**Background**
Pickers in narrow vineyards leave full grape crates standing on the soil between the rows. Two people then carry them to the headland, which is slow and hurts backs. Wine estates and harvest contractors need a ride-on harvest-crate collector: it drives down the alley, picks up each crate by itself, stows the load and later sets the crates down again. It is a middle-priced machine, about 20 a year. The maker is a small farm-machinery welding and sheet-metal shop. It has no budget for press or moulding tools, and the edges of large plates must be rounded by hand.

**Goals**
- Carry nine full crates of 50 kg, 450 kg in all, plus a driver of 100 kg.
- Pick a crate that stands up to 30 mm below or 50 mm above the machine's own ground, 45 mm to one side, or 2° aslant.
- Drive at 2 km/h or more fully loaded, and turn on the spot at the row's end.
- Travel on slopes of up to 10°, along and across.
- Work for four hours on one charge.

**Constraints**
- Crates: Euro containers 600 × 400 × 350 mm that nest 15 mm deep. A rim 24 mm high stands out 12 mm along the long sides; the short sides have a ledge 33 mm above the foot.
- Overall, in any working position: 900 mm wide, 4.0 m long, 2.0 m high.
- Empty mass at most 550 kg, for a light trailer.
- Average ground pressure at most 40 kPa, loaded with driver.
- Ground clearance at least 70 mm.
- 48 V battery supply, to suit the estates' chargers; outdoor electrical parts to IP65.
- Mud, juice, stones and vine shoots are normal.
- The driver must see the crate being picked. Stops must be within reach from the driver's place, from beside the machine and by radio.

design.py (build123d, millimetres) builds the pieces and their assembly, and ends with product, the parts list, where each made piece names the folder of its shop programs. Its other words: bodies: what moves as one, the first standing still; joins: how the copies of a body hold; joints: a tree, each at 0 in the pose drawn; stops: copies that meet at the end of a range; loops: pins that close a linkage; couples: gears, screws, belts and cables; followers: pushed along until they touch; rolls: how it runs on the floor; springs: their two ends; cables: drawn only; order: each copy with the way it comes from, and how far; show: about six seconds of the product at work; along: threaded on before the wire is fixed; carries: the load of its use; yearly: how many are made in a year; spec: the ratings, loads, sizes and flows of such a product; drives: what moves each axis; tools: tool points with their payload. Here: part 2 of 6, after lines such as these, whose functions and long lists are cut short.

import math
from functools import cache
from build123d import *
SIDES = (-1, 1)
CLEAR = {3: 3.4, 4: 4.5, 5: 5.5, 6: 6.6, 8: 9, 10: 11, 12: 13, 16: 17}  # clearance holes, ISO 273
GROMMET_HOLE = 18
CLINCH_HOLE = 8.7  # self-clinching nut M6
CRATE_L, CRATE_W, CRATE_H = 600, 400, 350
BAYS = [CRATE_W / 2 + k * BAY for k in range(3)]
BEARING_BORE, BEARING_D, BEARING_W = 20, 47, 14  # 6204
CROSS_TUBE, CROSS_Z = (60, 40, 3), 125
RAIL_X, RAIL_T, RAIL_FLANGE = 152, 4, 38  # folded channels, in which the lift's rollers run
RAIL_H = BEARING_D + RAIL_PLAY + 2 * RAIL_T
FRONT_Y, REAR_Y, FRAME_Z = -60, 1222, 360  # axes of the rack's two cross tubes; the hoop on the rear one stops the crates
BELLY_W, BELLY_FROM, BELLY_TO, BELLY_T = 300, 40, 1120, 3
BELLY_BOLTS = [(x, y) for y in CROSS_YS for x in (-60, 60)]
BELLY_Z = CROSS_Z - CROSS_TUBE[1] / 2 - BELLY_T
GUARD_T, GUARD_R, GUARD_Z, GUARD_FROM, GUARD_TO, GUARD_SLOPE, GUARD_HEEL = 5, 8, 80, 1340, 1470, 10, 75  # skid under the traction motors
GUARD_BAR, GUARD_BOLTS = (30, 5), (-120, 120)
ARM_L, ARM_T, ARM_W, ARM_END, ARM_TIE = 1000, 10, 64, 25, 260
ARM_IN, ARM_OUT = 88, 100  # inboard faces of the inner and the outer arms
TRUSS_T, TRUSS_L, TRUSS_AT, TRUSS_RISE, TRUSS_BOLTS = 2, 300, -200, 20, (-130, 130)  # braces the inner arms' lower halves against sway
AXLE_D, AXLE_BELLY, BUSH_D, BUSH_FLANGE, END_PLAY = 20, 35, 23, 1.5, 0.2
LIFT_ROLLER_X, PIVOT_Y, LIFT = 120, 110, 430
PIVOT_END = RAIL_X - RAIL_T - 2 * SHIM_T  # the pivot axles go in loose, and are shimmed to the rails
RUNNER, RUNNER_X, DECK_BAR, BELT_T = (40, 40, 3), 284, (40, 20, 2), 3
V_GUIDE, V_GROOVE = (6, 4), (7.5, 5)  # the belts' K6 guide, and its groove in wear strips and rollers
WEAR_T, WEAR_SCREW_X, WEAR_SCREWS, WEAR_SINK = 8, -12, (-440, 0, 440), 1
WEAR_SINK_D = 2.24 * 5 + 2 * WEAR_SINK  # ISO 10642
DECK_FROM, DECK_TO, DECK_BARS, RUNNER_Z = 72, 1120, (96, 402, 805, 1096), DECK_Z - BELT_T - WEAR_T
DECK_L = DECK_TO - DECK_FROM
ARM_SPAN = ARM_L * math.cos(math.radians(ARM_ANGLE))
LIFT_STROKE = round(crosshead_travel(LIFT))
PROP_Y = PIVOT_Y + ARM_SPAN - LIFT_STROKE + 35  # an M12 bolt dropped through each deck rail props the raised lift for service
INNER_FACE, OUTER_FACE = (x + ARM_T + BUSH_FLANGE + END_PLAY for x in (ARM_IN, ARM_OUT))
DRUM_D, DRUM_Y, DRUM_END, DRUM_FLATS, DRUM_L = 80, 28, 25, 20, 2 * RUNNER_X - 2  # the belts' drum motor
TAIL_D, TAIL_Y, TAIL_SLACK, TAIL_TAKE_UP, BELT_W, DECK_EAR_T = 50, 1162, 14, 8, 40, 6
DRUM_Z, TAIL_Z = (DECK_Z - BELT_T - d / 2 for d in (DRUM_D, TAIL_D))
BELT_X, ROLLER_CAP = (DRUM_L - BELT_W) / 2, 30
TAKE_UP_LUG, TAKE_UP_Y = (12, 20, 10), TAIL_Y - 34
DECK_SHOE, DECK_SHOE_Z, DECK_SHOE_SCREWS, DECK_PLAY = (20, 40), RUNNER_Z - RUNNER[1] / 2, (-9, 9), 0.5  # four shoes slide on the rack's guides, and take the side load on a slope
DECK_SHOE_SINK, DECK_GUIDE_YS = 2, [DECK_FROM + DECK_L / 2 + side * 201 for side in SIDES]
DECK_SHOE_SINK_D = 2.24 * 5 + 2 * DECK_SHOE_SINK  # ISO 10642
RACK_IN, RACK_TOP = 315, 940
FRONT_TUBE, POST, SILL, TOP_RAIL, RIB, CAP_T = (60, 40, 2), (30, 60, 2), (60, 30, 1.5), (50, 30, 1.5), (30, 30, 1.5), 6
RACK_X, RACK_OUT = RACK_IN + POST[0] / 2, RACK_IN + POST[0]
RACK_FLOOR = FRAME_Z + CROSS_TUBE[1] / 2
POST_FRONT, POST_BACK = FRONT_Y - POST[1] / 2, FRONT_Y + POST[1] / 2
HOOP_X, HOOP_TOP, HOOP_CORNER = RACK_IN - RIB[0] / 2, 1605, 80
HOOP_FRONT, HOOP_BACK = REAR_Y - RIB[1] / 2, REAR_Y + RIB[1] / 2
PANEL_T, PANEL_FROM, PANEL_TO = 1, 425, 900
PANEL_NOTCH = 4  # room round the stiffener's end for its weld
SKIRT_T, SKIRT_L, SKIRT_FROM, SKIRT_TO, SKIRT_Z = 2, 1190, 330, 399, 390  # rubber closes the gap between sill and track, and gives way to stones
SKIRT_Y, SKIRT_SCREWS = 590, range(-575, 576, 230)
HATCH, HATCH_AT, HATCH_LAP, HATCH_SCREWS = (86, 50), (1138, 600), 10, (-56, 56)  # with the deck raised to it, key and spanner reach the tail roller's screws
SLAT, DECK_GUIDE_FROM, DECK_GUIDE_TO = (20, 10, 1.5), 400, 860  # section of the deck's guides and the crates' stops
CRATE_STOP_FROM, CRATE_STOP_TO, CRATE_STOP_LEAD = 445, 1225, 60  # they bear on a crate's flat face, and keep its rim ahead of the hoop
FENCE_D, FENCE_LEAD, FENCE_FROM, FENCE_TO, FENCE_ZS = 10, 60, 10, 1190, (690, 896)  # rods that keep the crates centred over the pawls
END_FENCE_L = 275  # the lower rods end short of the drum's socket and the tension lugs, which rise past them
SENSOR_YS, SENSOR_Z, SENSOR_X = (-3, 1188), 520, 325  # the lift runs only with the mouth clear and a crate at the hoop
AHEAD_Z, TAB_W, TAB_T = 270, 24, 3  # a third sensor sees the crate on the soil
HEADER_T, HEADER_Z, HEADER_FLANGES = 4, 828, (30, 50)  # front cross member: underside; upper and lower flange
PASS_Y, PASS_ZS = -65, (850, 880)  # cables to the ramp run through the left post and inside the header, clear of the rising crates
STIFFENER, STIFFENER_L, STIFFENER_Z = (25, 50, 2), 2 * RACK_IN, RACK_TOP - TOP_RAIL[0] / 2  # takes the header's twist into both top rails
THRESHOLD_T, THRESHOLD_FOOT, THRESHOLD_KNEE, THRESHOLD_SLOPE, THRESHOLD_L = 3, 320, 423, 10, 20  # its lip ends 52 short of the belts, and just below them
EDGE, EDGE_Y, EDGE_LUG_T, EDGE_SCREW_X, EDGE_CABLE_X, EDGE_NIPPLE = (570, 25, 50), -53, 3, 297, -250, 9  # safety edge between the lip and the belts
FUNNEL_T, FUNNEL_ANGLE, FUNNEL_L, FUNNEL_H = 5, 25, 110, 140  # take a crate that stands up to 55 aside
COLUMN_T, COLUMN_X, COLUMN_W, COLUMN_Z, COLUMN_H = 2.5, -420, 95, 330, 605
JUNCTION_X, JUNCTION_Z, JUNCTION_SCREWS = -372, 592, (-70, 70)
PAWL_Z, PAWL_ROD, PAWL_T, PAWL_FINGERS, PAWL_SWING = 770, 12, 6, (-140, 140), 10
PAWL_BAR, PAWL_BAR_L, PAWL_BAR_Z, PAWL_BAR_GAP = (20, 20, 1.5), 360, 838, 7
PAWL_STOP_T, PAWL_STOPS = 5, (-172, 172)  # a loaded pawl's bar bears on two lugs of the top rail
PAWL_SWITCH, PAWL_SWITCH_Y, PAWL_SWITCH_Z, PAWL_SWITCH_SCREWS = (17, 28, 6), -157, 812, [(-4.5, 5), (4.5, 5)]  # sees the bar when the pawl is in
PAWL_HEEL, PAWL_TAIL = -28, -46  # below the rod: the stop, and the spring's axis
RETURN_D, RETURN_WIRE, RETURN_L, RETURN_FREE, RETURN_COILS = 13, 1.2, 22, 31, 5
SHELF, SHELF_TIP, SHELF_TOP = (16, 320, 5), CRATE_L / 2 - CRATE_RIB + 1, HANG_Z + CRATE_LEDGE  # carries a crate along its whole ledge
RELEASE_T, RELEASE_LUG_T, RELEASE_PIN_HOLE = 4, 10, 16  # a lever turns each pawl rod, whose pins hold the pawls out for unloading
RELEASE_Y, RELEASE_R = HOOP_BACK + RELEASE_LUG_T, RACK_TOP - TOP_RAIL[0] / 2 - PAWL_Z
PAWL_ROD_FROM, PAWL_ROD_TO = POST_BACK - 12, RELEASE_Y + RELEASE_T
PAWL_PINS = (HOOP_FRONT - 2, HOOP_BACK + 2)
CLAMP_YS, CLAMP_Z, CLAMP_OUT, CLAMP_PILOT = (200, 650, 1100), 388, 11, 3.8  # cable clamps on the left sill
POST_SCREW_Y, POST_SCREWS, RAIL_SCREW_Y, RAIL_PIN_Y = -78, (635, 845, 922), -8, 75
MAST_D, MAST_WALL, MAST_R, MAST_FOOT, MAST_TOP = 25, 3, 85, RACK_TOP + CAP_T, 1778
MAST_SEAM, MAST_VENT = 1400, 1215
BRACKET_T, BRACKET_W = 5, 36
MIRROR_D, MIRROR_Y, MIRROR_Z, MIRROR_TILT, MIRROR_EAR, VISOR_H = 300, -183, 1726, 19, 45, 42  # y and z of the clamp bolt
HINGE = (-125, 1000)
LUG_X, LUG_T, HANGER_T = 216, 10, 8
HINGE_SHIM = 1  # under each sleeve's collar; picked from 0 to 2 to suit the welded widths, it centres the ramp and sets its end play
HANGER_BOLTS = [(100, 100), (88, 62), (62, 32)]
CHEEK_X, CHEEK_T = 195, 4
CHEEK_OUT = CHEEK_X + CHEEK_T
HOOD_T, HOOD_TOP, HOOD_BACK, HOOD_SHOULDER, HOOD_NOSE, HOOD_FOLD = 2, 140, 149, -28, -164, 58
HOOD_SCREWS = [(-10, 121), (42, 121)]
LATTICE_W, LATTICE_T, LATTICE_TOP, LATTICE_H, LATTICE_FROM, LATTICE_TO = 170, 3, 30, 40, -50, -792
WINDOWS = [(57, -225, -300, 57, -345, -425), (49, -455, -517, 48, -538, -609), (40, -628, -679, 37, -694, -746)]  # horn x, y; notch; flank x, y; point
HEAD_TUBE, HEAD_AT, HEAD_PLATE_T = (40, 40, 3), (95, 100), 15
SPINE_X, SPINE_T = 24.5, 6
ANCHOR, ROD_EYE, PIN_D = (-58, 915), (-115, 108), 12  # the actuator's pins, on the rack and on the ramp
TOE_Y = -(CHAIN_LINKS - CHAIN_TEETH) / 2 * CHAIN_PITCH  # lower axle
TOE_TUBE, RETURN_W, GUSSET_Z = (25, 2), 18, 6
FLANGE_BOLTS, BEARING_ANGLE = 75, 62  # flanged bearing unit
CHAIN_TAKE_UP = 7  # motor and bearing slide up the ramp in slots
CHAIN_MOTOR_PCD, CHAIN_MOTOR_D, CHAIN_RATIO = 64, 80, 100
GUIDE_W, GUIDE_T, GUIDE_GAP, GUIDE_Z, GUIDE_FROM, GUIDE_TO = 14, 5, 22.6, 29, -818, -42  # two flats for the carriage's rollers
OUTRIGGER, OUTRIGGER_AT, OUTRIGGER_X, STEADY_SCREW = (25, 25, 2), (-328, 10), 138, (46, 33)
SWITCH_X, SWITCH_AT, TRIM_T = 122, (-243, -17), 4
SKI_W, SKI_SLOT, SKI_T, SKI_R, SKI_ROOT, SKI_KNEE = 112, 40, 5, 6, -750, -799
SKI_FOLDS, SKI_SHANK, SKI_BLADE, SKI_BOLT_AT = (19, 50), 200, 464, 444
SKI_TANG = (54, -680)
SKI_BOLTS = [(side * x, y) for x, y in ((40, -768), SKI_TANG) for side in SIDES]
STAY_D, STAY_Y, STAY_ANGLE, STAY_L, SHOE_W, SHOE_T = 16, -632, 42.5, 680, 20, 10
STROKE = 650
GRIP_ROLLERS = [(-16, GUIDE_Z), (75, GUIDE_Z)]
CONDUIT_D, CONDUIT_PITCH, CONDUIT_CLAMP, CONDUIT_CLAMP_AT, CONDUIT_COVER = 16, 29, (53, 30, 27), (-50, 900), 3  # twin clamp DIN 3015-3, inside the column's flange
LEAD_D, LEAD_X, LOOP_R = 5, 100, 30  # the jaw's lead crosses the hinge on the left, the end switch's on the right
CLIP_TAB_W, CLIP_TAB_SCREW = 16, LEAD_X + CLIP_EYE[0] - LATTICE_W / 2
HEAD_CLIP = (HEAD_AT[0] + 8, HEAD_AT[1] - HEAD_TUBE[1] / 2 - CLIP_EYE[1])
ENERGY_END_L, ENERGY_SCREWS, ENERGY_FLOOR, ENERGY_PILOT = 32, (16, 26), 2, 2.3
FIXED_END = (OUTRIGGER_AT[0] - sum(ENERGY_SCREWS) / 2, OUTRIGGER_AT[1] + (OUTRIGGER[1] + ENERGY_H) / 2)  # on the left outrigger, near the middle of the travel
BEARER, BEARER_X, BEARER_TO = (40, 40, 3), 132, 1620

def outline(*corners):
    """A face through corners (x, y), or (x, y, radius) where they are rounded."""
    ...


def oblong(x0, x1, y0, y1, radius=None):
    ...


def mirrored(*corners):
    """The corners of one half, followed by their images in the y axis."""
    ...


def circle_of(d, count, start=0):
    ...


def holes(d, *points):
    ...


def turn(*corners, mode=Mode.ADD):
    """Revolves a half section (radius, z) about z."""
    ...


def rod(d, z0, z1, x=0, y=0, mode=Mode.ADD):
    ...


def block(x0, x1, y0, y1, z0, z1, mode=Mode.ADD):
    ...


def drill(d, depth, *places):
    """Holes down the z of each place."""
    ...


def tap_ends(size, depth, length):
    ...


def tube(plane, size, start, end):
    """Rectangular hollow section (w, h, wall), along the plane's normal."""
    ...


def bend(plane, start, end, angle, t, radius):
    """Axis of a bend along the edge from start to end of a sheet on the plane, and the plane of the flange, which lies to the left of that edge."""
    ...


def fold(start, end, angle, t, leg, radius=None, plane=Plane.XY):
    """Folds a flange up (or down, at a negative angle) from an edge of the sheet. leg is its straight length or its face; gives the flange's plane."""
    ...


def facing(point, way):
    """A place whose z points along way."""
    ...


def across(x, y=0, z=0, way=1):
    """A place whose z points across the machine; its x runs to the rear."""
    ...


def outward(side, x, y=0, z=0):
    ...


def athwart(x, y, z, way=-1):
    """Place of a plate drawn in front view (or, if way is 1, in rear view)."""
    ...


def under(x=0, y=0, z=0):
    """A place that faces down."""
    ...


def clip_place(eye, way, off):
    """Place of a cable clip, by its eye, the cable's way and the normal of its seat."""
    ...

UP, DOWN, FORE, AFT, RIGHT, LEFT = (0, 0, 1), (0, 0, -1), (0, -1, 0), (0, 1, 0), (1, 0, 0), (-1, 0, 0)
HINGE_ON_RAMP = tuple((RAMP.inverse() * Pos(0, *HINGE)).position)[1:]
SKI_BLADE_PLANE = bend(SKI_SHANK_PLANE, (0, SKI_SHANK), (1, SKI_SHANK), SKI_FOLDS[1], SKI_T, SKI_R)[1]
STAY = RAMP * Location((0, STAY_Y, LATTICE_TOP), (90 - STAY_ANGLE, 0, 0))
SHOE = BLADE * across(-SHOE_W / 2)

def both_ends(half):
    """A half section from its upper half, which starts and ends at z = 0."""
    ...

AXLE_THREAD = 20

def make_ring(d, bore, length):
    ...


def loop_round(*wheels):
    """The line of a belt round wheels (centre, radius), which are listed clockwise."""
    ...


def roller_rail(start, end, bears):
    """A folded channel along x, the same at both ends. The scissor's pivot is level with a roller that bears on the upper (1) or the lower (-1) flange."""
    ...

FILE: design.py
@cache
def make_belly_plate():
    with BuildPart() as plate:
        with BuildSketch():
            add(outline(*mirrored((BELLY_W / 2, BELLY_FROM), (BELLY_W / 2, BELLY_TO, 15))))
            holes(CLEAR[8], *BELLY_BOLTS)
            holes(20, (0, 450), (0, 900))  # drains
        extrude(amount=BELLY_T)
        fold((BELLY_W / 2, BELLY_FROM), (-BELLY_W / 2, BELLY_FROM), 30, BELLY_T, 70, radius=4)  # rides over clods
    return plate.part


GUARD_RISE = (BELLY_Z - GUARD_T - GUARD_Z - (2 * GUARD_R + GUARD_T) * (1 - math.cos(math.radians(GUARD_SLOPE)))) / math.sin(math.radians(GUARD_SLOPE))
GUARD_HEEL_PLANE = bend(Plane.XY, (0, GUARD_TO), (1, GUARD_TO), 45, GUARD_T, GUARD_R)[1]
GUARD_BACK = bend(GUARD_HEEL_PLANE, (0, GUARD_HEEL), (1, GUARD_HEEL), 45, GUARD_T, GUARD_R)[1].origin + Vector(0, 0, GUARD_Z)  # foot of its upright end
GUARD_BOLT_Z = FRAME_Z - BEARER[0] / 2 - GUARD_BAR[0] / 2


@cache
def make_motor_guard():
    half, high = BELLY_W / 2, GUARD_BOLT_Z - GUARD_BACK.Z
    with BuildPart() as guard:
        with BuildSketch():
            add(oblong(-half, half, GUARD_FROM, GUARD_TO))
            holes(20, *[(side * 100, GUARD_FROM + 30) for side in SIDES])  # drains
        extrude(amount=GUARD_T)
        slope = fold((half, GUARD_FROM), (-half, GUARD_FROM), GUARD_SLOPE, GUARD_T, GUARD_RISE, GUARD_R)
        fold((0, GUARD_RISE), (BELLY_W, GUARD_RISE), -GUARD_SLOPE, GUARD_T, 170, GUARD_R, slope)
        heel = fold((-half, GUARD_TO), (half, GUARD_TO), 45, GUARD_T, GUARD_HEEL, GUARD_R)
        fold((0, GUARD_HEEL), (BELLY_W, GUARD_HEEL), 45, GUARD_T, oblong(0, BELLY_W, 0, high + 13) - oblong(45, BELLY_W - 45, 20, high - 20, 15), GUARD_R, heel)  # a hand reaches the brakes' levers
        drill(CLEAR[8], GUARD_T, *[(x, y, BELLY_Z - GUARD_Z) for x, y in BELLY_BOLTS[2:]], *[facing((x, GUARD_BACK.Y, GUARD_BOLT_Z - GUARD_Z), AFT) for x in GUARD_BOLTS])
    return guard.part


@cache
def make_guard_bar():
    with BuildPart() as bar:
        with BuildSketch():
            Rectangle(BELLY_W - 10, GUARD_BAR[0])
            holes(CLEAR[8], *[(x, 0) for x in GUARD_BOLTS])
        extrude(amount=GUARD_BAR[1])
    return bar.part


# ======== Scissor lift and deck


@cache
def make_scissor_arm():
    with BuildPart() as arm:
        with BuildSketch():
            add(outline((-ARM_L / 2, -ARM_END + 3), (0, -ARM_W / 2), (ARM_L / 2, -ARM_END + 3), (ARM_L / 2, ARM_END - 3), (0, ARM_W / 2), (-ARM_L / 2, ARM_END - 3)))
            with Locations((-ARM_L / 2, 0), (ARM_L / 2, 0)):
                Circle(ARM_END)
            holes(BUSH_D, (-ARM_L / 2, 0), (0, 0), (ARM_L / 2, 0))  # H7 for the bushes
            holes(10.5, (ARM_TIE, 0))
            holes(8, *[(TRUSS_AT + y, 0) for y in TRUSS_BOLTS])
        extrude(amount=ARM_T)
    return arm.part


@cache
def make_scissor_brace():
    """A channel between the inner arms, whose back is cut to a cross."""
    x, y = ARM_IN - 2 * TRUSS_T, TRUSS_L / 2
    with BuildPart() as brace:
        with BuildSketch():
            Rectangle(2 * x, TRUSS_L)
            for side in SIDES:
                add(outline((side * 16, 0, 5), (side * (x - 8), 42 - y, 5), (side * (x - 8), y - 42, 5)), mode=Mode.SUBTRACT)
                add(outline((0, side * 29, 5), (x - 28, side * (y - 20), 5), (28 - x, side * (y - 20), 5)), mode=Mode.SUBTRACT)
        extrude(amount=TRUSS_T)
        for side in SIDES:
            fold(*[(side * x, y), (side * x, -y)][::side], -90, TRUSS_T, TRUSS_RISE + 10)
            drill(CLEAR[8], TRUSS_T, *[outward(side, ARM_IN, bolt, -TRUSS_RISE) for bolt in TRUSS_BOLTS])
    return brace.part


@cache
def make_bush():
    tight = (BUSH_D + 0.06) / 2
    with BuildPart() as bush:
        turn((AXLE_D / 2 + 0.03, -ARM_T), (tight - 0.4, -ARM_T), (tight, 0.8 - ARM_T), (tight, 0), (15, 0), (15, BUSH_FLANGE), (AXLE_D / 2 + 0.03, BUSH_FLANGE))
    return bush.part


BARS = {  # diameter, length, thread in each end
    "Centre axle": (AXLE_D, 2 * OUTER_FACE, 10),
    "Deck axle": (AXLE_D, 2 * PIVOT_END, 10),
    "Top axle": (AXLE_D, 2 * (LIFT_ROLLER_X + BEARING_W), 10),
    "Inner tie": (25, 2 * ARM_IN, 10),
    "Outer tie": (25, 2 * ARM_OUT, 10),
    "Toe axle": (AXLE_D, 2 * CHEEK_X, 10),
}


@cache
def make_bar(name):
    d, length, thread = BARS[name]
    with BuildPart() as bar:
        Cylinder(d / 2, length)
        chamfer(bar.edges().filter_by(GeomType.CIRCLE), 0.8)
        tap_ends(thread, AXLE_THREAD, length)
    return bar.part


@cache
def make_deck_rail():
    with BuildPart() as rail:
        add(roller_rail(DECK_FROM, DECK_TO, 1))
        drill(CLEAR[12], RAIL_H, *[facing((way * round(PROP_Y - DECK_FROM - DECK_L / 2), RAIL_H / 2, RAIL_X - LIFT_ROLLER_X - BEARING_W / 2), AFT) for way in SIDES])
    return rail.part


DECK_BAR_L = 2 * (RUNNER_X - RUNNER[2])


@cache
def make_deck_bar():
    with BuildPart() as bar:
        tube(Plane.YZ, DECK_BAR, -DECK_BAR_L / 2, DECK_BAR_L / 2)
    return bar.part


@cache
def make_runner():
    w, h, wall = RUNNER
    with BuildPart() as runner:
        with BuildSketch():
            add(outline((0, 0), (w, 0), (w, wall), (wall, wall), (wall, h), (0, h)))
        extrude(amount=DECK_L)
        drill(CLEAR[5], wall, *[facing((RUNNER_X - BELT_X - WEAR_SCREW_X, 0, DECK_L / 2 + y), FORE) for y in WEAR_SCREWS])
        drill(5, wall, *[across(0, RUNNER_Z - DECK_SHOE_Z + dz, y - DECK_FROM, -1) for y in DECK_GUIDE_YS for dz in DECK_SHOE_SCREWS])
    return runner.part


DECK_SHOE_H = RACK_IN - PANEL_T - SLAT[1] - DECK_PLAY - RUNNER_X


@cache
def make_deck_shoe():
    with BuildPart() as shoe:
        with BuildSketch():
            Rectangle(*DECK_SHOE)
        extrude(amount=DECK_SHOE_H)
        with Locations(*[(0, dz, DECK_SHOE_H) for dz in DECK_SHOE_SCREWS]):
            CounterSinkHole(CLEAR[5] / 2, DECK_SHOE_SINK_D / 2, counter_sink_angle=90)
    return shoe.part


WEAR_SECTION = mirrored((BELT_W / 2, 0), (BELT_W / 2, WEAR_T), (V_GROOVE[0] / 2, WEAR_T), (V_GROOVE[0] / 2, WEAR_T - V_GROOVE[1]))


@cache
def make_wear_strip():
    """The belt slides on it, with its guide in the groove."""
    with BuildPart() as strip:
        extrude(Plane.XZ * outline(*WEAR_SECTION), DECK_L / 2, both=True)
        with Locations(*[(WEAR_SCREW_X, y, WEAR_T) for y in WEAR_SCREWS]):
            CounterSinkHole(CLEAR[5] / 2, WEAR_SINK_D / 2, counter_sink_angle=90)
    return strip.part


@cache
def make_drum_ear():
    """Its slot holds the flats of the drum motor's axle against the torque."""
    reach, high = DECK_FROM - DRUM_Y + 55, DRUM_D / 2 - 4
    with BuildPart() as ear:
        with BuildSketch():
            add(outline((-20, -28, 10), (30, -28, 30), (reach, 2, 5), (reach, high, 5), (-20, high, 14)))
            add(oblong(-20, DRUM_END / 2, -DRUM_FLATS / 2 - 0.15, DRUM_FLATS / 2 + 0.15), mode=Mode.SUBTRACT)
        extrude(amount=DECK_EAR_T)
    return ear.part


@cache
def make_tail_ear():
    with BuildPart() as ear:
        with BuildSketch():
            add(oblong(DECK_TO - TAIL_Y - 50, TAIL_TAKE_UP + 16, -16, 20, 8))
            with Locations(((TAIL_TAKE_UP - TAIL_SLACK) / 2, 0)):
                SlotCenterToCenter(TAIL_TAKE_UP + TAIL_SLACK, 10.5, mode=Mode.SUBTRACT)  # sets the belts' tension
        extrude(amount=DECK_EAR_T)
    return ear.part


@cache
def make_tension_lug():
    """Its screw pushes the tail roller's screw along the slot."""
    with BuildPart() as lug:
        with BuildSketch():
            Rectangle(*TAKE_UP_LUG[:2])
            holes(6, (0, 0))
        extrude(amount=TAKE_UP_LUG[2])
    return lug.part


DRUM_SHOULDER, DRUM_TIP, DRUM_SOCKET = 30, RUNNER_X + DECK_EAR_T - 0.5, (RUNNER_X + DECK_EAR_T + 7, 26)


@cache
def make_drum_axle():
    with BuildPart() as axle:
        rod(DRUM_END, -DRUM_SOCKET[0] - 5, DRUM_TIP)
        for side in SIDES:
            block(-DRUM_END, DRUM_END, *sorted((side * DRUM_FLATS / 2, side * DRUM_END)), -RACK_IN, RACK_IN, mode=Mode.SUBTRACT)
        rod(DRUM_SHOULDER, -RUNNER_X, RUNNER_X)
        rod(DRUM_D - 6.4, ROLLER_CAP + 0.2 - DRUM_L / 2, 0)  # motor, brake, encoder and planetary gear
        block(-8, 8, -DRUM_SOCKET[1], 0, -DRUM_SOCKET[0] - 5, 5 - DRUM_SOCKET[0])  # angled socket
        drill(10, AXLE_THREAD, (0, 0, DRUM_TIP))
    return axle.part


def roller_shell(d, wall, bore):
    """A tube with its two end caps, which are grooved for the belts' guides."""
    end, (wide, deep) = DRUM_L / 2, V_GROOVE
    groove = [(d / 2, BELT_X + wide / 2), (d / 2 - deep, BELT_X + wide / 2), (d / 2 - deep, BELT_X - wide / 2), (d / 2, BELT_X - wide / 2)]
    turn(*both_ends([(d / 2 - wall, 0), (d / 2 - wall, end - ROLLER_CAP), (bore / 2 + 0.04, end - ROLLER_CAP), (bore / 2 + 0.04, end), (d / 2, end), *groove, (d / 2, 0)]))


@cache
def make_drum_shell():
    with BuildPart() as drum:
        roller_shell(DRUM_D, 3, DRUM_SHOULDER)
    return drum.part


@cache
def make_tail_axle():
    with BuildPart() as axle:
        rod(AXLE_D, -RUNNER_X, RUNNER_X)
        drill(10, AXLE_THREAD, *[facing((0, 0, side * RUNNER_X), (0, 0, side)) for side in SIDES])
    return axle.part


@cache
def make_tail_shell():
    with BuildPart() as roller:
        roller_shell(TAIL_D, 1.5, AXLE_D)
    return roller.part


@cache
def make_belt():
    """Its guide is drawn square"""
    inside = lambda t: Face(loop_round((Vector(0, 0), DRUM_D / 2 + t), (Vector(TAIL_Y - DRUM_Y, TAIL_Z - DRUM_Z), TAIL_D / 2 + t)))
    with BuildPart() as belt:
        for t, wide, mode in ((BELT_T, BELT_W, Mode.ADD), (0, BELT_W, Mode.SUBTRACT), (1, V_GUIDE[0], Mode.ADD), (-V_GUIDE[1], BELT_W, Mode.SUBTRACT)):
            extrude(inside(t), wide / 2, both=True, mode=mode)
    return belt.part


# The lift's actuator: the rear eye is the origin, the rod points along z, the motor lies above it
LIFT_TUBE_END = ARM_SPAN - LIFT_STROKE - 32


@cache
def make_lift_actuator_housing():
    with BuildPart() as housing:
        with BuildSketch(Plane.XY.offset(35)):
            with Locations((0, 31)):
                SlotCenterToCenter(62, 72, rotation=90)
        extrude(amount=75)
        block(-30, 30, -60, -25, 55, 110)  # socket
        block(-25, 25, -20, 20, 0, 36)
        Cylinder(27, 50, rotation=(0, 90, 0))
        rod(54, 110, LIFT_TUBE_END)
        rod(44.2, LIFT_TUBE_END - LIFT_STROKE - 50, LIFT_TUBE_END - 20, mode=Mode.SUBTRACT)  # the screw's nut runs here
        rod(36.1, LIFT_TUBE_END - 20, LIFT_TUBE_END, mode=Mode.SUBTRACT)
        Cylinder(AXLE_BELLY / 2 + 0.03, 50, rotation=(0, 90, 0), mode=Mode.SUBTRACT)
        drill(8, 12, facing((0, 27, 0), AFT))
        rod(14.2, 102, 110, y=62, mode=Mode.SUBTRACT)
        rod(30, 78, 102, y=62, mode=Mode.SUBTRACT)  # the motor's pinion runs here
    return housing.part


@cache
def make_lift_actuator_motor():
    with BuildPart() as motor:
        turn((0, -28), (13, -28), (13, -8), (7, -8), (7, 0), (33, 0), (33, 130), (30, 130), (30, 166), (26, 170), (0, 170))  # with pinion, brake and encoder
    return motor.part


@cache
def make_lift_actuator_rod():
    with BuildPart() as ram:
        rod(44, LIFT_TUBE_END - 50, LIFT_TUBE_END - 20)
        rod(36, LIFT_TUBE_END - 20, ARM_SPAN)
        with Locations((0, 0, ARM_SPAN)):
            Cylinder(27, 50, rotation=(0, 90, 0))
            Cylinder(AXLE_BELLY / 2 + 0.03, 50, rotation=(0, 90, 0), mode=Mode.SUBTRACT)
        drill(8, 12, facing((0, 27, ARM_SPAN), AFT))
    return ram.part


# ======== Rack

POST_L = RACK_TOP - RACK_FLOOR
SIDE_RAIL_L = HOOP_BACK - POST_BACK
RIB_FROM, RIB_L = RACK_FLOOR + SILL[0], POST_L - SILL[0] - TOP_RAIL[0]
BEARER_FROM = REAR_Y + CROSS_TUBE[0] / 2
ROD_HOLE = PAWL_ROD + 0.5
AHEAD_SENSOR = athwart(0, FRONT_Y, AHEAD_Z)

@cache
def make_frame_tube():
    with BuildPart() as cross:
        tube(Plane.YZ, CROSS_TUBE, -RACK_OUT, RACK_OUT)
    return cross.part


@cache
def make_front_frame_tube():
    with BuildPart() as cross:
        tube(Plane.YZ, FRONT_TUBE, -RACK_OUT, RACK_OUT)
        for d, x in ((CLAMP_PILOT, -EDGE_SCREW_X), (CLAMP_PILOT, EDGE_SCREW_X), (EDGE_NIPPLE + 1, EDGE_CABLE_X)):  # the safety edge's screws and cable
            drill(d, FRONT_TUBE[2], (x, EDGE_Y - FRONT_Y, FRONT_TUBE[1] / 2))
    return cross.part


def post(d, depth, y, heights):
    with BuildPart() as upright:
        tube(Plane.XY, POST, 0, POST_L)
        drill(ROD_HOLE, POST[2], facing((0, POST[1] / 2, PAWL_Z - RACK_FLOOR), AFT))
        drill(d, depth, *[across(-POST[0] / 2, y - FRONT_Y, z - RACK_FLOOR, -1) for z in heights])
    return upright.part


@cache
def make_post():
    return post(CLAMP_PILOT, POST[2], POST_SCREW_Y, POST_SCREWS)


@cache
def make_cable_post():
    return post(GROMMET_HOLE, POST[0], PASS_Y, PASS_ZS)


@cache
def make_post_cap():
    with BuildPart() as cap:
        with BuildSketch():
            RectangleRounded(*POST[:2], 1.5 * POST[2])
        extrude(amount=CAP_T)
    return cap.part


@cache
def make_top_rail():
    with BuildPart() as rail:
        tube(Plane.ZX, TOP_RAIL, 0, SIDE_RAIL_L)
        drill(CLAMP_PILOT, TOP_RAIL[1], across(TOP_RAIL[1] / 2, RAIL_SCREW_Y - POST_BACK))
        drill(5, TOP_RAIL[0], (0, RAIL_PIN_Y - POST_BACK, TOP_RAIL[0] / 2))
    return rail.part


def sill(side, clamps):
    with BuildPart() as rail:
        tube(Plane.ZX, SILL, 0, SIDE_RAIL_L)
        for y in clamps:
            drill(CLAMP_PILOT, SILL[2], outward(side, SILL[1] / 2, y - POST_BACK, CLAMP_Z - RACK_FLOOR - SILL[0] / 2))
        drill(CLAMP_PILOT, SILL[2], *[outward(-side, SILL[1] / 2, SKIRT_Y + y - POST_BACK, SKIRT_Z - RACK_FLOOR - SILL[0] / 2) for y in SKIRT_SCREWS])
        drill(GROMMET_HOLE, SILL[2], *[(0, bay + PAWL_SWITCH_Y - POST_BACK, SILL[0] / 2) for bay in BAYS])  # the pawl switches' cables run inside
    return rail.part


@cache
def make_left_sill():
    return sill(-1, CLAMP_YS)


@cache
def make_right_sill():
    return sill(1, [])


@cache
def make_track_skirt():
    with BuildPart() as skirt:
        with BuildSketch():
            add(oblong(-SKIRT_L / 2, SKIRT_L / 2, SKIRT_FROM, SKIRT_TO, 8))
            holes(CLEAR[5], *[(y, SKIRT_Z) for y in SKIRT_SCREWS])
        extrude(amount=SKIRT_T)
    return skirt.part


@cache
def make_side_rib():
    with BuildPart() as rib:
        tube(Plane.XY, RIB, 0, RIB_L)
        drill(ROD_HOLE, RIB[1], facing((0, RIB[1] / 2, PAWL_Z - RIB_FROM), AFT))
    return rib.part


@cache
def make_side_panel():
    front, back = POST_BACK + 2, HOOP_FRONT - 2
    notch_y, notch_z = POST_BACK + STIFFENER[0] + PANEL_NOTCH, STIFFENER_Z - STIFFENER[1] / 2 - PANEL_NOTCH
    with BuildPart() as panel:
        with BuildSketch():
            add(outline((front, PANEL_FROM, 4), (back, PANEL_FROM, 4), (back, PANEL_TO, 4), (notch_y, PANEL_TO, 4), (notch_y, notch_z, 4), (front, notch_z, 4)))
            guide, window = PAWL_FINGERS[1], SHELF[1] / 2 + 3
            for bay in BAYS:  # a pawl's shelf swings out here, and two slots guide its fingers
                add(Pos(bay, 0) * outline(*mirrored((guide - PAWL_T / 2 - 1, SHELF_TOP - 12), (guide - PAWL_T / 2 - 1, PAWL_Z - 18), (guide + PAWL_T / 2 + 1, PAWL_Z - 18), (guide + PAWL_T / 2 + 1, SHELF_TOP - 12),
                                                   (window, SHELF_TOP - 12), (window, SHELF_TOP + 8))), mode=Mode.SUBTRACT)
            holes(CLEAR[5], *[(y + PAWL_FINGERS[0], PAWL_Z + PAWL_TAIL) for y in BAYS])
            holes(12.5, *[(y, SENSOR_Z) for y in SENSOR_YS])
            holes(CLEAR[3], *[(bay + PAWL_SWITCH_Y + y, PAWL_SWITCH_Z + z) for bay in BAYS for y, z in PAWL_SWITCH_SCREWS])
            with Locations(HATCH_AT):
                RectangleRounded(*HATCH, 8, mode=Mode.SUBTRACT)
            holes(CLINCH_HOLE, *[(HATCH_AT[0] + y, HATCH_AT[1]) for y in HATCH_SCREWS])
        extrude(amount=PANEL_T)
    return panel.part


@cache
def make_hatch_cover():
    with BuildPart() as cover:
        with BuildSketch():
            RectangleRounded(2 * (HATCH_SCREWS[1] + HATCH_LAP), HATCH[1] + 2 * HATCH_LAP, 6)
            holes(CLEAR[6], *[(y, 0) for y in HATCH_SCREWS])
        extrude(amount=PANEL_T)
    return cover.part


FENCES = {  # length, and the slant of the end that leads a crate in
    "Fence": (FENCE_TO - FENCE_FROM, FENCE_LEAD),
    "End fence": (END_FENCE_L, FENCE_LEAD),
    "Middle fence": (DECK_GUIDE_YS[1] - DECK_GUIDE_YS[0] - SLAT[0], 0),
}


@cache
def make_fence(name):
    length, lead = FENCES[name]
    with BuildPart() as fence:
        rod(FENCE_D, -FENCE_D, length)
        split(bisect_by=Plane.XY.rotated((lead, 0, 0)), keep=Keep.TOP)
    return fence.part


@cache
def make_deck_guide():
    with BuildPart() as guide:
        tube(Plane.XY, SLAT, 0, DECK_GUIDE_TO - DECK_GUIDE_FROM)
    return guide.part


@cache
def make_crate_stop():
    """Its slanted top leads a sinking crate in"""
    length = CRATE_STOP_TO - CRATE_STOP_FROM
    with BuildPart() as slat:
        tube(Plane.XY, SLAT, 0, length + SLAT[1])
        split(bisect_by=Plane((0, 0, length), z_dir=Vector(UP).rotate(Axis.X, CRATE_STOP_LEAD)), keep=Keep.BOTTOM)
    return slat.part


HOOP_MITRE = 22.5
HOOP = {"Hoop leg": (HOOP_TOP - HOOP_CORNER - RACK_FLOOR, 0), "Hoop corner": (HOOP_CORNER * math.sqrt(2), HOOP_MITRE), "Hoop top": (2 * (HOOP_X - HOOP_CORNER), HOOP_MITRE)}  # length, first mitre


@cache
def make_hoop_tube(name):
    length, first = HOOP[name]
    with BuildPart() as piece:
        tube(Plane.XY, RIB, -RIB[0], length + RIB[0])
        split(bisect_by=Plane.XY.rotated((0, first, 0)), keep=Keep.TOP)
        split(bisect_by=Plane((0, 0, length), z_dir=Vector(UP).rotate(Axis.Y, -HOOP_MITRE)), keep=Keep.BOTTOM)
    return piece.part


@cache
def make_header():
    """Front cross member: a channel that opens forward."""
    web = RACK_TOP - HEADER_Z - 2 * HEADER_T
    with BuildPart() as header:
        with BuildSketch():
            add(oblong(-RACK_IN, RACK_IN, 2 * HEADER_T, web))
        extrude(amount=HEADER_T)
        fold((-RACK_IN, web), (RACK_IN, web), 90, HEADER_T, HEADER_FLANGES[0] - 2 * HEADER_T)
        fold((RACK_IN, 2 * HEADER_T), (-RACK_IN, 2 * HEADER_T), 90, HEADER_T, HEADER_FLANGES[1] - 2 * HEADER_T)
    return header.part


@cache
def make_stiffener():
    with BuildPart() as stiffener:
        tube(Plane.YZ, STIFFENER, -STIFFENER_L / 2, STIFFENER_L / 2)
    return stiffener.part


WEB_Y, HEADER_LOW, HEADER_HIGH = POST_BACK - HEADER_T, HEADER_Z + HEADER_T, RACK_TOP - HEADER_T  # inside the header


@cache
def make_hinge_lug():
    y, z = HINGE
    with BuildPart() as lug:
        with BuildSketch():
            add(outline((WEB_Y - 6, HEADER_LOW), (POST_BACK - HEADER_FLANGES[1], HEADER_LOW), (y + 10, HEADER_LOW + 55, 60), (y - 23, z), (y + 23, z), (POST_BACK - HEADER_FLANGES[0] - 6, HEADER_HIGH),
                        (WEB_Y - 6, HEADER_HIGH), (WEB_Y, HEADER_HIGH - 6), (WEB_Y, HEADER_LOW + 6)))
            with Locations(HINGE):
                Circle(25)
            holes(BUSH_D, HINGE)  # H7 for the bush
            holes(13, *[(PASS_Y, z) for z in PASS_ZS])
        extrude(amount=LUG_T)
    return lug.part


@cache
def make_anchor_lug():
    y, z = ANCHOR
    with BuildPart() as lug:
        with BuildSketch():
            add(outline((WEB_Y, z - 22), (y - 17, z - 15, 14), (y - 17, z + 12, 8), (y - 2, HEADER_HIGH), (WEB_Y - 6, HEADER_HIGH), (WEB_Y, HEADER_HIGH - 6)))
            holes(PIN_D + 0.3, ANCHOR)
        extrude(amount=SPINE_T)
    return lug.part


@cache
def make_threshold():
    half = RACK_IN - FUNNEL_T
    with BuildPart() as threshold:
        with BuildSketch():
            add(outline(*mirrored((half, 0), (half, THRESHOLD_KNEE - THRESHOLD_FOOT))))
            holes(8, *[(x, RACK_FLOOR + dz - THRESHOLD_FOOT) for x in range(-250, 251, 100) for dz in (5, 29)])  # juice drains off
        extrude(amount=THRESHOLD_T)
        fold((-half, THRESHOLD_KNEE - THRESHOLD_FOOT), (half, THRESHOLD_KNEE - THRESHOLD_FOOT), THRESHOLD_SLOPE - 90, THRESHOLD_T, THRESHOLD_L, radius=4)
    return threshold.part


@cache
def make_safety_edge():
    """A hand that the drum presses on it stops the lift"""
    length, wide, high = EDGE
    with BuildPart() as edge:
        with BuildSketch(Plane.YZ):
            add(outline(*mirrored((wide / 2, 0), (wide / 2, high, 11))))
        extrude(amount=length / 2, both=True)
        block(-EDGE_SCREW_X - 8, EDGE_SCREW_X + 8, -wide / 2, wide / 2, 0, EDGE_LUG_T)  # its rail
        rod(EDGE_NIPPLE, -5, 0, EDGE_CABLE_X)
        drill(CLEAR[5], EDGE_LUG_T, *[(side * EDGE_SCREW_X, 0, EDGE_LUG_T) for side in SIDES])
    return edge.part


@cache
def sensor_tab(drop):
    """Holds a sensor so far under a tube"""
    with BuildPart() as tab:
        with BuildSketch():
            add(outline(*mirrored((TAB_W / 2, -TAB_W / 2, 8), (TAB_W / 2, drop))))
            holes(12.5, (0, 0))
        extrude(amount=TAB_T)
    return tab.part


def make_sensor_bracket():
    return sensor_tab(FRAME_Z - FRONT_TUBE[1] / 2 - AHEAD_Z)


@cache
def make_crate_guide():
    """It forks round the frame tube and lies on the post, and its wing leads a crate's rim to the middle"""
    half, fork = FUNNEL_H / 2, FRONT_TUBE[1] / 2 + 1
    with BuildPart() as guide:
        extrude(outline(*mirrored((fork, -1), (fork, 40, 4), (half - 15, 40, 4), (half, -1), (half, -17))), FUNNEL_T)
        fold((half, -17), (-half, -17), FUNNEL_ANGLE, FUNNEL_T, outline((0, 0), (FUNNEL_H, 0), (FUNNEL_H, FUNNEL_L, 15), (0, FUNNEL_L, 15)))
    return guide.part


@cache
def make_column():
    """Guards the cables on their way up the left post."""
    with BuildPart() as column:
        with BuildSketch():
            add(outline((2 * COLUMN_T, 0), (COLUMN_W, 0, 4), (COLUMN_W, COLUMN_H, 4), (2 * COLUMN_T, COLUMN_H)))
            holes(CLEAR[6], *[(JUNCTION_X - COLUMN_X, JUNCTION_Z - COLUMN_Z + z) for z in JUNCTION_SCREWS])
            with Locations((JUNCTION_X - COLUMN_X, JUNCTION_Z - COLUMN_Z)):
                SlotOverall(100, 36, rotation=90, mode=Mode.SUBTRACT)  # into the junction box
        extrude(amount=COLUMN_T)
        fold((2 * COLUMN_T, 0), (2 * COLUMN_T, COLUMN_H), -90, COLUMN_T, POST[1] + 10)
        drill(CLEAR[8], COLUMN_T, across(0, CONDUIT_CLAMP_AT[1] - COLUMN_Z, POST_FRONT - CONDUIT_CLAMP_AT[0], -1))  # for the conduits' clamp
    return column.part


@cache
def make_junction_box():
    with BuildPart() as box:
        with BuildSketch():
            SlotOverall(188, 46, rotation=90)
            Circle(36)
        extrude(amount=40)
        fillet(box.edges().group_by(Axis.Z)[-1], 9)
        with BuildSketch(Plane.XY.offset(8)):  # the cover's rim
            SlotOverall(194, 52, rotation=90)
            Circle(39)
        extrude(amount=4)
        with BuildSketch(Plane.YZ):  # the cover's screws
            with Locations((JUNCTION_SCREWS[1], 22), (10, 22)):
                RegularPolygon(8, 6)
        extrude(amount=38)
        drill(6, 12, *[facing((0, z, 0), DOWN) for z in JUNCTION_SCREWS])
    return box.part


@cache
def make_pawl_finger():
    """Turns about its origin; x points outboard."""
    tip, top = SHELF_TIP - RACK_X, SHELF_TOP - SHELF[2] - PAWL_Z
    edge, seat, bar = CRATE_L / 2 + 4 - RACK_X, RACK_IN - RACK_X, PAWL_BAR_Z - PAWL_Z - PAWL_BAR[1] / 2
    notch = [(seat + PAWL_BAR_GAP, bar + PAWL_BAR[1]), (seat + PAWL_BAR_GAP, bar), (seat + PAWL_BAR_GAP + PAWL_BAR[0], bar)]
    heel, spring = Vector(seat, PAWL_HEEL).rotate(Axis.Z, PAWL_SWING), seat + RETURN_L  # the heel meets the panel at the end of the swing
    spigot = [(spring, PAWL_TAIL - 4), (spring - 5, PAWL_TAIL - 4, 1.5), (spring - 5, PAWL_TAIL + 4, 1.5), (spring, PAWL_TAIL + 4)]
    with BuildPart() as finger:
        with BuildSketch():
            add(outline((tip, top), (seat - 3, top, 3), *notch, (3, 30, 20), (14, 8, 10), (14, PAWL_TAIL - 9, 3), (spring, PAWL_TAIL - 9),
                        *spigot, (spring, PAWL_TAIL + 9), (heel.X, heel.Y), (heel.X, -17), (-14, -10, 6), (edge, 25, 20), (edge, top - 12, 3), (tip, top - 1)))
            holes(ROD_HOLE, (0, 0))
        extrude(amount=PAWL_T)
    return finger.part


def make_pawl_spring():
    return make_ring(RETURN_D, RETURN_D - 2 * RETURN_WIRE, RETURN_L)


@cache
def make_pawl_bar():
    """The release pin stands at the outer edge of its hole, so that a crate can push the pawl out past it."""
    with BuildPart() as bar:
        tube(Plane.ZX, PAWL_BAR, -PAWL_BAR_L / 2, PAWL_BAR_L / 2)
        drill(RELEASE_PIN_HOLE, 2 * PAWL_BAR[2], under(z=-PAWL_BAR[0] / 2))
    return bar.part


@cache
def make_pawl_stop():
    """Hangs under the top rail; x points outboard from the panel, and y = 0 is the pawl bar's middle"""
    top, half = RACK_TOP - TOP_RAIL[0] - PAWL_BAR_Z, PAWL_BAR[1] / 2
    with BuildPart() as lug:
        with BuildSketch():
            add(outline((0, -half), (PAWL_BAR_GAP, -half), (PAWL_BAR_GAP, half + 4, 10), (TOP_RAIL[1] - 3, top), (0, top)))
        extrude(amount=PAWL_STOP_T)
    return lug.part


@cache
def make_pawl_switch():
    wide, length, thick = PAWL_SWITCH
    with BuildPart() as switch:
        with BuildSketch():
            add(oblong(-wide / 2, wide / 2, 0, length, 2))
            holes(3.2, *PAWL_SWITCH_SCREWS)
        extrude(amount=thick)
    return switch.part


@cache
def make_pawl_shelf():
    with BuildPart() as shelf:
        Box(*SHELF)
    return shelf.part


@cache
def make_release_lever():
    """Turns about its origin; x points outboard. A knob clamps it at either end of its slot."""
    with BuildPart() as lever:
        with BuildSketch():
            add(outline((11, -11, 10), (13, RELEASE_R + 40, 8), (-8, RELEASE_R + 40, 8), (-10, RELEASE_R + 13, 4), (-35, RELEASE_R + 11, 10), (-33, RELEASE_R - 15, 10), (-11, RELEASE_R - 35, 20), (-11, -11, 10)))
            SlotArc(Edge.make_circle(RELEASE_R, start_angle=90, end_angle=90 + PAWL_SWING), 8.4, mode=Mode.SUBTRACT)
            holes(PAWL_ROD + 0.2, (0, 0))
        extrude(amount=RELEASE_T)
    return lever.part


@cache
def make_release_lug():
    with BuildPart() as lug:
        with BuildSketch():
            RectangleRounded(TOP_RAIL[1], TOP_RAIL[0], 3)
            holes(8, (0, 0))
        extrude(amount=RELEASE_LUG_T)
    return lug.part


@cache
def make_star_knob():
    with BuildPart() as knob:
        with BuildSketch(Plane.XY.offset(13)) as star:
            Circle(20)
            holes(12, *circle_of(45, 7))
            fillet(star.vertices(), 2.4)
        extrude(amount=13)
        rod(14, 0, 13)
        rod(8, -16, 0)
    return knob.part


@cache
def make_pawl_rod():
    with BuildPart() as pivot:
        rod(PAWL_ROD, 0, PAWL_ROD_TO - PAWL_ROD_FROM)
        drill(3, PAWL_ROD, *[across(PAWL_ROD / 2, 0, y - PAWL_ROD_FROM) for y in PAWL_PINS])
        drill(5, PAWL_ROD, *[across(PAWL_ROD / 2, 0, y - PAWL_ROD_FROM) for y in BAYS])
    return pivot.part


@cache
def make_grommet(wall):
    """Its groove takes a wall below z = 0."""
    r = GROMMET_HOLE / 2
    with BuildPart() as grommet:
        turn((6.1, 2.5), (r + 3, 2.5, 2), (r + 3, 0), (r, 0), (r, -wall), (r + 0.8, -wall), (r - 1, -wall - 2.5), (6.1, -wall - 2.5))
    return grommet.part


CLAMP_CABLES = [(12, 14), (16, 31), (16, 50), (4, 64), (6, 72)]  # diameter, height above the screw


@cache
def make_cable_clamp():
    with BuildPart() as clamp:
        block(-8, 8, -7, 8, 0, 4)
        block(-8, 8, 5.5, 78, 0, 2 * CLAMP_OUT)
        for d, y in CLAMP_CABLES:
            drill(d + 0.4, 16, across(8, y, CLAMP_OUT))
        drill(5, 4, (0, 0, 4))
    return clamp.part


@cache
def make_conduit_clamp():
    """Its bolt draws two shells and a cover plate shut on the conduits; they are one solid"""
    length, wide, high = CONDUIT_CLAMP
    with BuildPart() as clamp:
        block(-length / 2, length / 2, -wide / 2, wide / 2, 0, high)
        with BuildSketch(Plane.XY.offset(high)):
            RectangleRounded(length - 1, wide, 3)
        extrude(amount=CONDUIT_COVER)
        drill(CONDUIT_D, wide, *[facing((way * CONDUIT_PITCH / 2, wide / 2, high / 2), AFT) for way in SIDES])
        rod(CLEAR[8], 0, high + CONDUIT_COVER, mode=Mode.SUBTRACT)
    return clamp.part


@cache
def make_clip_tab():
    with BuildPart() as tab:
        with BuildSketch():
            add(outline(*mirrored((CLIP_TAB_W / 2, -CLIP_TAB_SCREW), (CLIP_TAB_W / 2, 9, 3))))
            holes(5, (0, 0))
        extrude(amount=TRIM_T)
    return tab.part


# ======== Mast and mirror

MAST_H, MAST_ARM = MAST_TOP - MAST_SEAM, RACK_X - BRACKET_T / 2


@cache
def make_mast():
    with BuildPart() as mast:
        with BuildLine(Plane.XZ):
            FilletPolyline((0, 0), (0, MAST_H), (-MAST_ARM, MAST_H), radius=MAST_R)
        with BuildSketch():
            Circle(MAST_D / 2)
            holes(MAST_D - 2 * MAST_WALL, (0, 0))
        sweep()
    return mast.part


@cache
def make_mast_foot():
    with BuildPart() as foot:
        with BuildSketch():
            Circle(MAST_D / 2)
            holes(MAST_D - 2 * MAST_WALL, (0, 0))
        extrude(amount=MAST_SEAM - MAST_FOOT)
        drill(4, MAST_D / 2, facing((0, -MAST_D / 2, MAST_VENT - MAST_FOOT), FORE))
    return foot.part


@cache
def make_mirror_bracket():
    eye = (MIRROR_Y - FRONT_Y, MIRROR_Z - MAST_TOP)
    with BuildPart() as bracket:
        with BuildSketch():
            add(outline((20, -20, 6), (14, BRACKET_W / 2 + 8, 4), (eye[0] - 20, eye[1] + 8, 12), (eye[0] - 6, eye[1] - 22, 12)))
            holes(CLEAR[8], eye)
        extrude(amount=BRACKET_T)
    return bracket.part


@cache
def make_mirror_housing():
    """Its clamp bolt lies on x; the visor hangs on the right."""
    r, back = MIRROR_D / 2, -MIRROR_EAR
    with BuildPart() as housing:
        turn((0, back + 20), (30, back + 19, 60), (78, back + 2, 60), (r - 16, back), (r - 12, back + 4, 3), (r, back + 4, 5), (r, back - 12), (r - 4, back - 12), (r - 4, back - 4), (0, back - 4))
        with BuildPart() as visor:
            turn((r - 4, back - 12), (r, back - 12), (r, back - 12 - VISOR_H), (r - 4, back - 12 - VISOR_H))
            extrude(Plane.XZ * outline((20, back), (r + 5, back), (r + 5, back - 12 - VISOR_H), (125, back - 12 - VISOR_H, 40), (60, back - 16, 60), (20, back - 12)), MIRROR_D, both=True, mode=Mode.INTERSECT)
        with BuildSketch(Plane.YZ):  # two ears
            Circle(15)
            add(oblong(-15, 15, back + 12, 0))
            holes(CLEAR[8], (0, 0))
        extrude(amount=BRACKET_T / 2 + 6, both=True)
        block(-BRACKET_T / 2, BRACKET_T / 2, -16, 16, back + 21, 16, mode=Mode.SUBTRACT)
    return housing.part


@cache
def make_mirror_glass():
    r = MIRROR_D / 2 - 4
    with BuildPart() as glass:
        with BuildSketch(Plane.XZ):
            with BuildLine():
                Polyline((0, -24), (0, 0), (r, 0), (r, -6))
                RadiusArc((r, -6), (0, -24), (r**2 + 18**2) / 36)
            make_face()
        revolve(axis=Axis.Z)
    return glass.part


# ======== Ramp


def cheek(bore, bolt, bolts):
    """Side of the hood, which runs on down beside the chain as its guard."""
    with BuildPart() as plate:
        with BuildSketch():
            add(outline((HOOD_BACK, HOOD_TOP), (HOOD_SHOULDER - 4, HOOD_TOP, 10), (-90, 100, 60), (-230, 46, 200), (TOE_Y - 28, 46, 4), (TOE_Y - 28, -26, 20), (-110, -26, 100), (-36, -46, 30), (18, -46, 30), (58, -2, 40), (130, 78, 20)))
            for d, (y, z) in [(bore, (0, 0)), *[(bolt, place) for place in bolts]]:
                with Locations((y + CHAIN_TAKE_UP / 2, z)):
                    SlotCenterToCenter(CHAIN_TAKE_UP, d, mode=Mode.SUBTRACT)
            holes(10.5, (TOE_Y, 0), *HANGER_BOLTS)
            holes(CLEAR[6], *HOOD_SCREWS, BUFFER_AT)
        extrude(amount=CHEEK_T)
    return plate.part


BUFFER_AT = (TOE_Y + STROKE + GRIP_ROLLERS[1][0] + 21, GUIDE_Z)
MOTOR_SCREWS = circle_of(CHAIN_MOTOR_PCD, 4, 45)
BEARING_BOLTS = circle_of(FLANGE_BOLTS, 2, BEARING_ANGLE)


@cache
def make_motor_cheek():
    return cheek(32, CLEAR[6], MOTOR_SCREWS)


@cache
def make_bearing_cheek():
    return cheek(32, CLEAR[8], BEARING_BOLTS)


@cache
def make_guide_flat():
    with BuildPart() as flat:
        block(0, GUIDE_TO - GUIDE_FROM, -GUIDE_T / 2, GUIDE_T / 2, -GUIDE_W / 2, GUIDE_W / 2)
    return flat.part


@cache
def make_rail_buffer():
    with BuildPart() as buffer:
        rod(20, 0, 13.5)
        rod(6, -15, 0)
    return buffer.part


@cache
def make_hanger_arm():
    (y0, z0), (y3, z3), (y1, z1), (y2, z2) = HINGE_ON_RAMP, *HANGER_BOLTS
    with BuildPart() as arm:
        with BuildSketch():
            add(outline((y0 + 34, z0 - 10, 20), (y0 + 16, z0 + 34, 20), (y3 - 12, z3 + 16, 14), (y1 - 14, z1 + 8, 30), (y2 - 22, z2 + 2, 12), (y2 + 2, z2 - 22, 12), (y1 + 16, z1 - 14, 40)))
            holes(12.5, HINGE_ON_RAMP)
            holes(10.5, *HANGER_BOLTS)
        extrude(amount=HANGER_T)
    return arm.part


HINGE_SLEEVE_L = LUG_X + LUG_T + BUSH_FLANGE + END_PLAY + HINGE_SHIM - CHEEK_OUT - HANGER_T
HINGE_SLEEVE = [(AXLE_D / 2 - 0.8, 0), (AXLE_D / 2, 0.8), (AXLE_D / 2, HINGE_SLEEVE_L), (14.5, HINGE_SLEEVE_L), (15, HINGE_SLEEVE_L + 0.5), (15, HINGE_SLEEVE_L + 4)]
HINGE_SLEEVE_BORE = 12.2


@cache
def make_hinge_sleeve():
    with BuildPart() as sleeve:
        turn((HINGE_SLEEVE_BORE / 2, 0), *HINGE_SLEEVE, (HINGE_SLEEVE_BORE / 2, HINGE_SLEEVE[-1][1]))
    return sleeve.part


@cache
def make_hood():
    half, deep = CHEEK_X - 2 * HOOD_T, 30
    length = HOOD_BACK - HOOD_SHOULDER
    with BuildPart() as hood:
        with BuildSketch():
            add(outline(*mirrored((half, HOOD_BACK), (half, HOOD_SHOULDER), (0, HOOD_NOSE))))
        extrude(amount=HOOD_T)
        for side in SIDES:
            edge = [(side * half, HOOD_BACK), (side * half, HOOD_SHOULDER)][::side]
            skirt = [(0, 0), (0, 10), (length - 90, 10), (length - 90, deep, 5), (length, deep, 5), (length, 0)]
            fold(*edge, -90, HOOD_T, outline(*[(s if side > 0 else length - s, *rest) for s, *rest in skirt]))
            # The two facets of the nose meet in the middle and are welded there
            edge = [(side * half, HOOD_SHOULDER), (0, HOOD_NOSE)][::side]
            facet = bend(Plane.XY, *edge, -HOOD_FOLD, HOOD_T, HOOD_T)[1]
            on_facet = lambda *corners: outline(*[((side * x - facet.origin.X - d * facet.y_dir.X) / facet.x_dir.X, d, *rest) for x, d, *rest in corners])  # x, and the way down the facet
            vent = on_facet((135, 75, 1), (106, 87, 3), (94, 108, 2), (104, 108, 2))
            fold(*edge, -HOOD_FOLD, HOOD_T, on_facet((0.3, 0), (0.3, 109), (108, 114, 8), (147, 72), (half + 2, 55), (half + 2, 0)) - vent)
            drill(CLINCH_HOLE, HOOD_T, *[outward(side, CHEEK_X, y, z - HOOD_TOP + HOOD_T) for y, z in HOOD_SCREWS])
    return hood.part


@cache
def make_lattice():
    half, length = LATTICE_W / 2 - 2 * LATTICE_T, LATTICE_FROM - LATTICE_TO
    with BuildPart() as lattice:
        with BuildSketch():
            add(oblong(-half, half, LATTICE_TO, LATTICE_FROM))
            for horn_x, horn_y, notch, flank_x, flank_y, point in WINDOWS:
                add(outline(*mirrored((0, notch, 1.5), (horn_x, horn_y, 1.5), (flank_x, flank_y), (0, point, 1.5))), mode=Mode.SUBTRACT)
            holes(CLEAR[8], *SKI_BOLTS)
        extrude(amount=LATTICE_T)
        for side in SIDES:
            fold(*[(side * half, LATTICE_FROM), (side * half, LATTICE_TO)][::side], -90, LATTICE_T, LATTICE_H - 2 * LATTICE_T)
        drill(TOE_TUBE[0] + 0.2, LATTICE_W, across(LATTICE_W / 2, TOE_Y, LATTICE_T - LATTICE_TOP))  # saddles for the toe tube
    return lattice.part


@cache
def make_gusset():
    with BuildPart() as gusset:
        with BuildSketch():
            add(outline((0, 0), (58, 0), (58, 5), (5, 46), (0, 46)))
        extrude(amount=TRIM_T)
    return gusset.part


@cache
def make_spine():
    (y, z), w = HEAD_AT, HEAD_TUBE[0] / 2
    with BuildPart() as spine:
        with BuildSketch():
            add(outline((-205, LATTICE_TOP), (LATTICE_FROM - 8, LATTICE_TOP), (-25, 62, 20), (y + w, 62, 8), (y + w, z - w), (y - w, z - w), (y - w, z + w), (ROD_EYE[0] + 30, ROD_EYE[1] + 20), (ROD_EYE[0] - 12, ROD_EYE[1] + 20, 16), (-205, LATTICE_TOP + 8)))
            holes(PIN_D + 0.3, ROD_EYE)
        extrude(amount=SPINE_T)
    return spine.part


HEAD_TUBE_L = 2 * (CHEEK_X - HEAD_PLATE_T)
HEAD_CLIPS = [clip_place((side * LEAD_X, *HEAD_CLIP), (0, -side, 0), DOWN) for side in SIDES]


@cache
def make_head_tube():
    with BuildPart() as head:
        tube(Plane.YZ, HEAD_TUBE, -HEAD_TUBE_L / 2, HEAD_TUBE_L / 2)
        drill(5, HEAD_TUBE[2], *[Pos(0, *HEAD_AT).inverse() * at for at in HEAD_CLIPS])
    return head.part


@cache
def make_head_plate():
    (y, z), (y2, z2), w = HEAD_AT, HANGER_BOLTS[-1], HEAD_TUBE[0] / 2 + 5
    with BuildPart() as plate:
        with BuildSketch():
            add(outline((y - w, z + w, 4), (y + w, z + w, 4), (y + w, z - w, 10), (y2 + 2, z2 - 22, 12), (y2 - 22, z2 + 2, 12), (y - w, z - w - 10, 10)))
            holes(10, *HANGER_BOLTS)
        extrude(amount=HEAD_PLATE_T)
    return plate.part


@cache
def make_outrigger():
    with BuildPart() as outrigger:
        tube(Plane.XY, OUTRIGGER, 0, OUTRIGGER_X - LATTICE_W / 2)
        # For the energy chain's fixed end; on the right they face down, and drain the tube
        drill(ENERGY_PILOT, OUTRIGGER[2], *[facing((FIXED_END[0] + y - OUTRIGGER_AT[0], -OUTRIGGER[1] / 2, LEAD_X - LATTICE_W / 2), FORE) for y in ENERGY_SCREWS])
    return outrigger.part


@cache
def make_steady_bar():
    """Keeps a loaded gripper from swaying inward."""
    with BuildPart() as bar:
        with BuildSketch():
            add(outline((-75, -2, 4), (-20, -17, 10), (20, -17, 10), (55, 8, 6), (55, 42, 5), (38, 42, 5), (34, 20, 8), (-75, 14, 4)))
            holes(4, STEADY_SCREW)
        extrude(amount=TRIM_T)
    return bar.part

@cache
def make_switch_plate():
    y, z = OUTRIGGER_AT[0] + OUTRIGGER[0] / 2, OUTRIGGER_AT[1]
    with BuildPart() as plate:
        with BuildSketch():
            add(outline((y, z - 9), (y + 60, SWITCH_AT[1] - 11, 8), (y + 92, SWITCH_AT[1] - 11, 8), (y + 92, 100, 9), (y, z + 9)))
            holes(12.5, SWITCH_AT)
            holes(8, *[(SWITCH_AT[0], SWITCH_AT[1] + dz) for dz in (36, 70)])
        extrude(amount=TRIM_T)
    return plate.part


@cache
def make_end_switch():
    with BuildPart() as switch:
        rod(12, -27, 18)
    return switch.part


def make_crate_sensor():
    return make_end_switch()


@cache
def make_ski():
    out, gap, (tx, ty) = SKI_W / 2, SKI_SLOT / 2, SKI_TANG
    with BuildPart() as ski:
        with BuildSketch():
            add(outline(*mirrored((tx - 11, SKI_ROOT, 5), (tx - 11, ty + 12, 5), (tx + 11, ty + 12, 5), (tx + 11, SKI_ROOT), (out, LATTICE_TO + 5), (out, SKI_KNEE))))
            holes(CLEAR[8], *SKI_BOLTS)
        extrude(amount=SKI_T)
        # The slot begins just past the first fold
        shank = fold((out, SKI_KNEE), (-out, SKI_KNEE), SKI_FOLDS[0], SKI_T, oblong(0, SKI_W, 0, SKI_SHANK) - oblong(out - gap, out + gap, 2 * SKI_T, SKI_SHANK + 10, 4), SKI_R)
        for x in (0, out + gap):
            fold((x, SKI_SHANK), (x + out - gap, SKI_SHANK), SKI_FOLDS[1], SKI_T, 30, SKI_R, shank)
        with BuildSketch(SKI_BLADE_PLANE):
            add(outline(*mirrored((gap, 30), (out, 30), (out, SKI_BLADE, 50)), (-gap, SKI_BLADE - 70, 15), (gap, SKI_BLADE - 70, 15)))
            holes(CLEAR[8], (0, SKI_BOLT_AT))
        extrude(amount=SKI_T)
    return ski.part


@cache
def make_stay():
    with BuildPart() as stay:
        rod(STAY_D, -STAY_D, STAY_L)
        split(bisect_by=Plane.XY.rotated((STAY_ANGLE - 90, 0, 0)), keep=Keep.TOP)
    return stay.part


@cache
def make_stay_shoe():
    """Drawn in side view on the ski's blade; its heel is square to the stay."""
    low, high = (tuple((SHOE.inverse() * STAY * Pos(0, dy, STAY_L)).position)[:2] for dy in (-STAY_D / 2, STAY_D / 2 + 4))
    foot = low[0] - low[1] * (high[0] - low[0]) / (high[1] - low[1])
    with BuildPart() as shoe:
        with BuildSketch():
            add(outline((foot, 0), (SKI_BOLT_AT + 14, 0), (SKI_BOLT_AT + 14, SHOE_T, 3), (SKI_BOLT_AT - 10, SHOE_T, 2), (high[0] + 5, high[1]), high))
        extrude(amount=SHOE_W)
        drill(CLEAR[8], SHOE_T, facing((SKI_BOLT_AT, SHOE_T, SHOE_W / 2), AFT))
    return shoe.part


# The ramp's actuator: the rear eye is the origin, the pins lie along x, the rod points along z
EYE_W = 2 * SPINE_X - 1
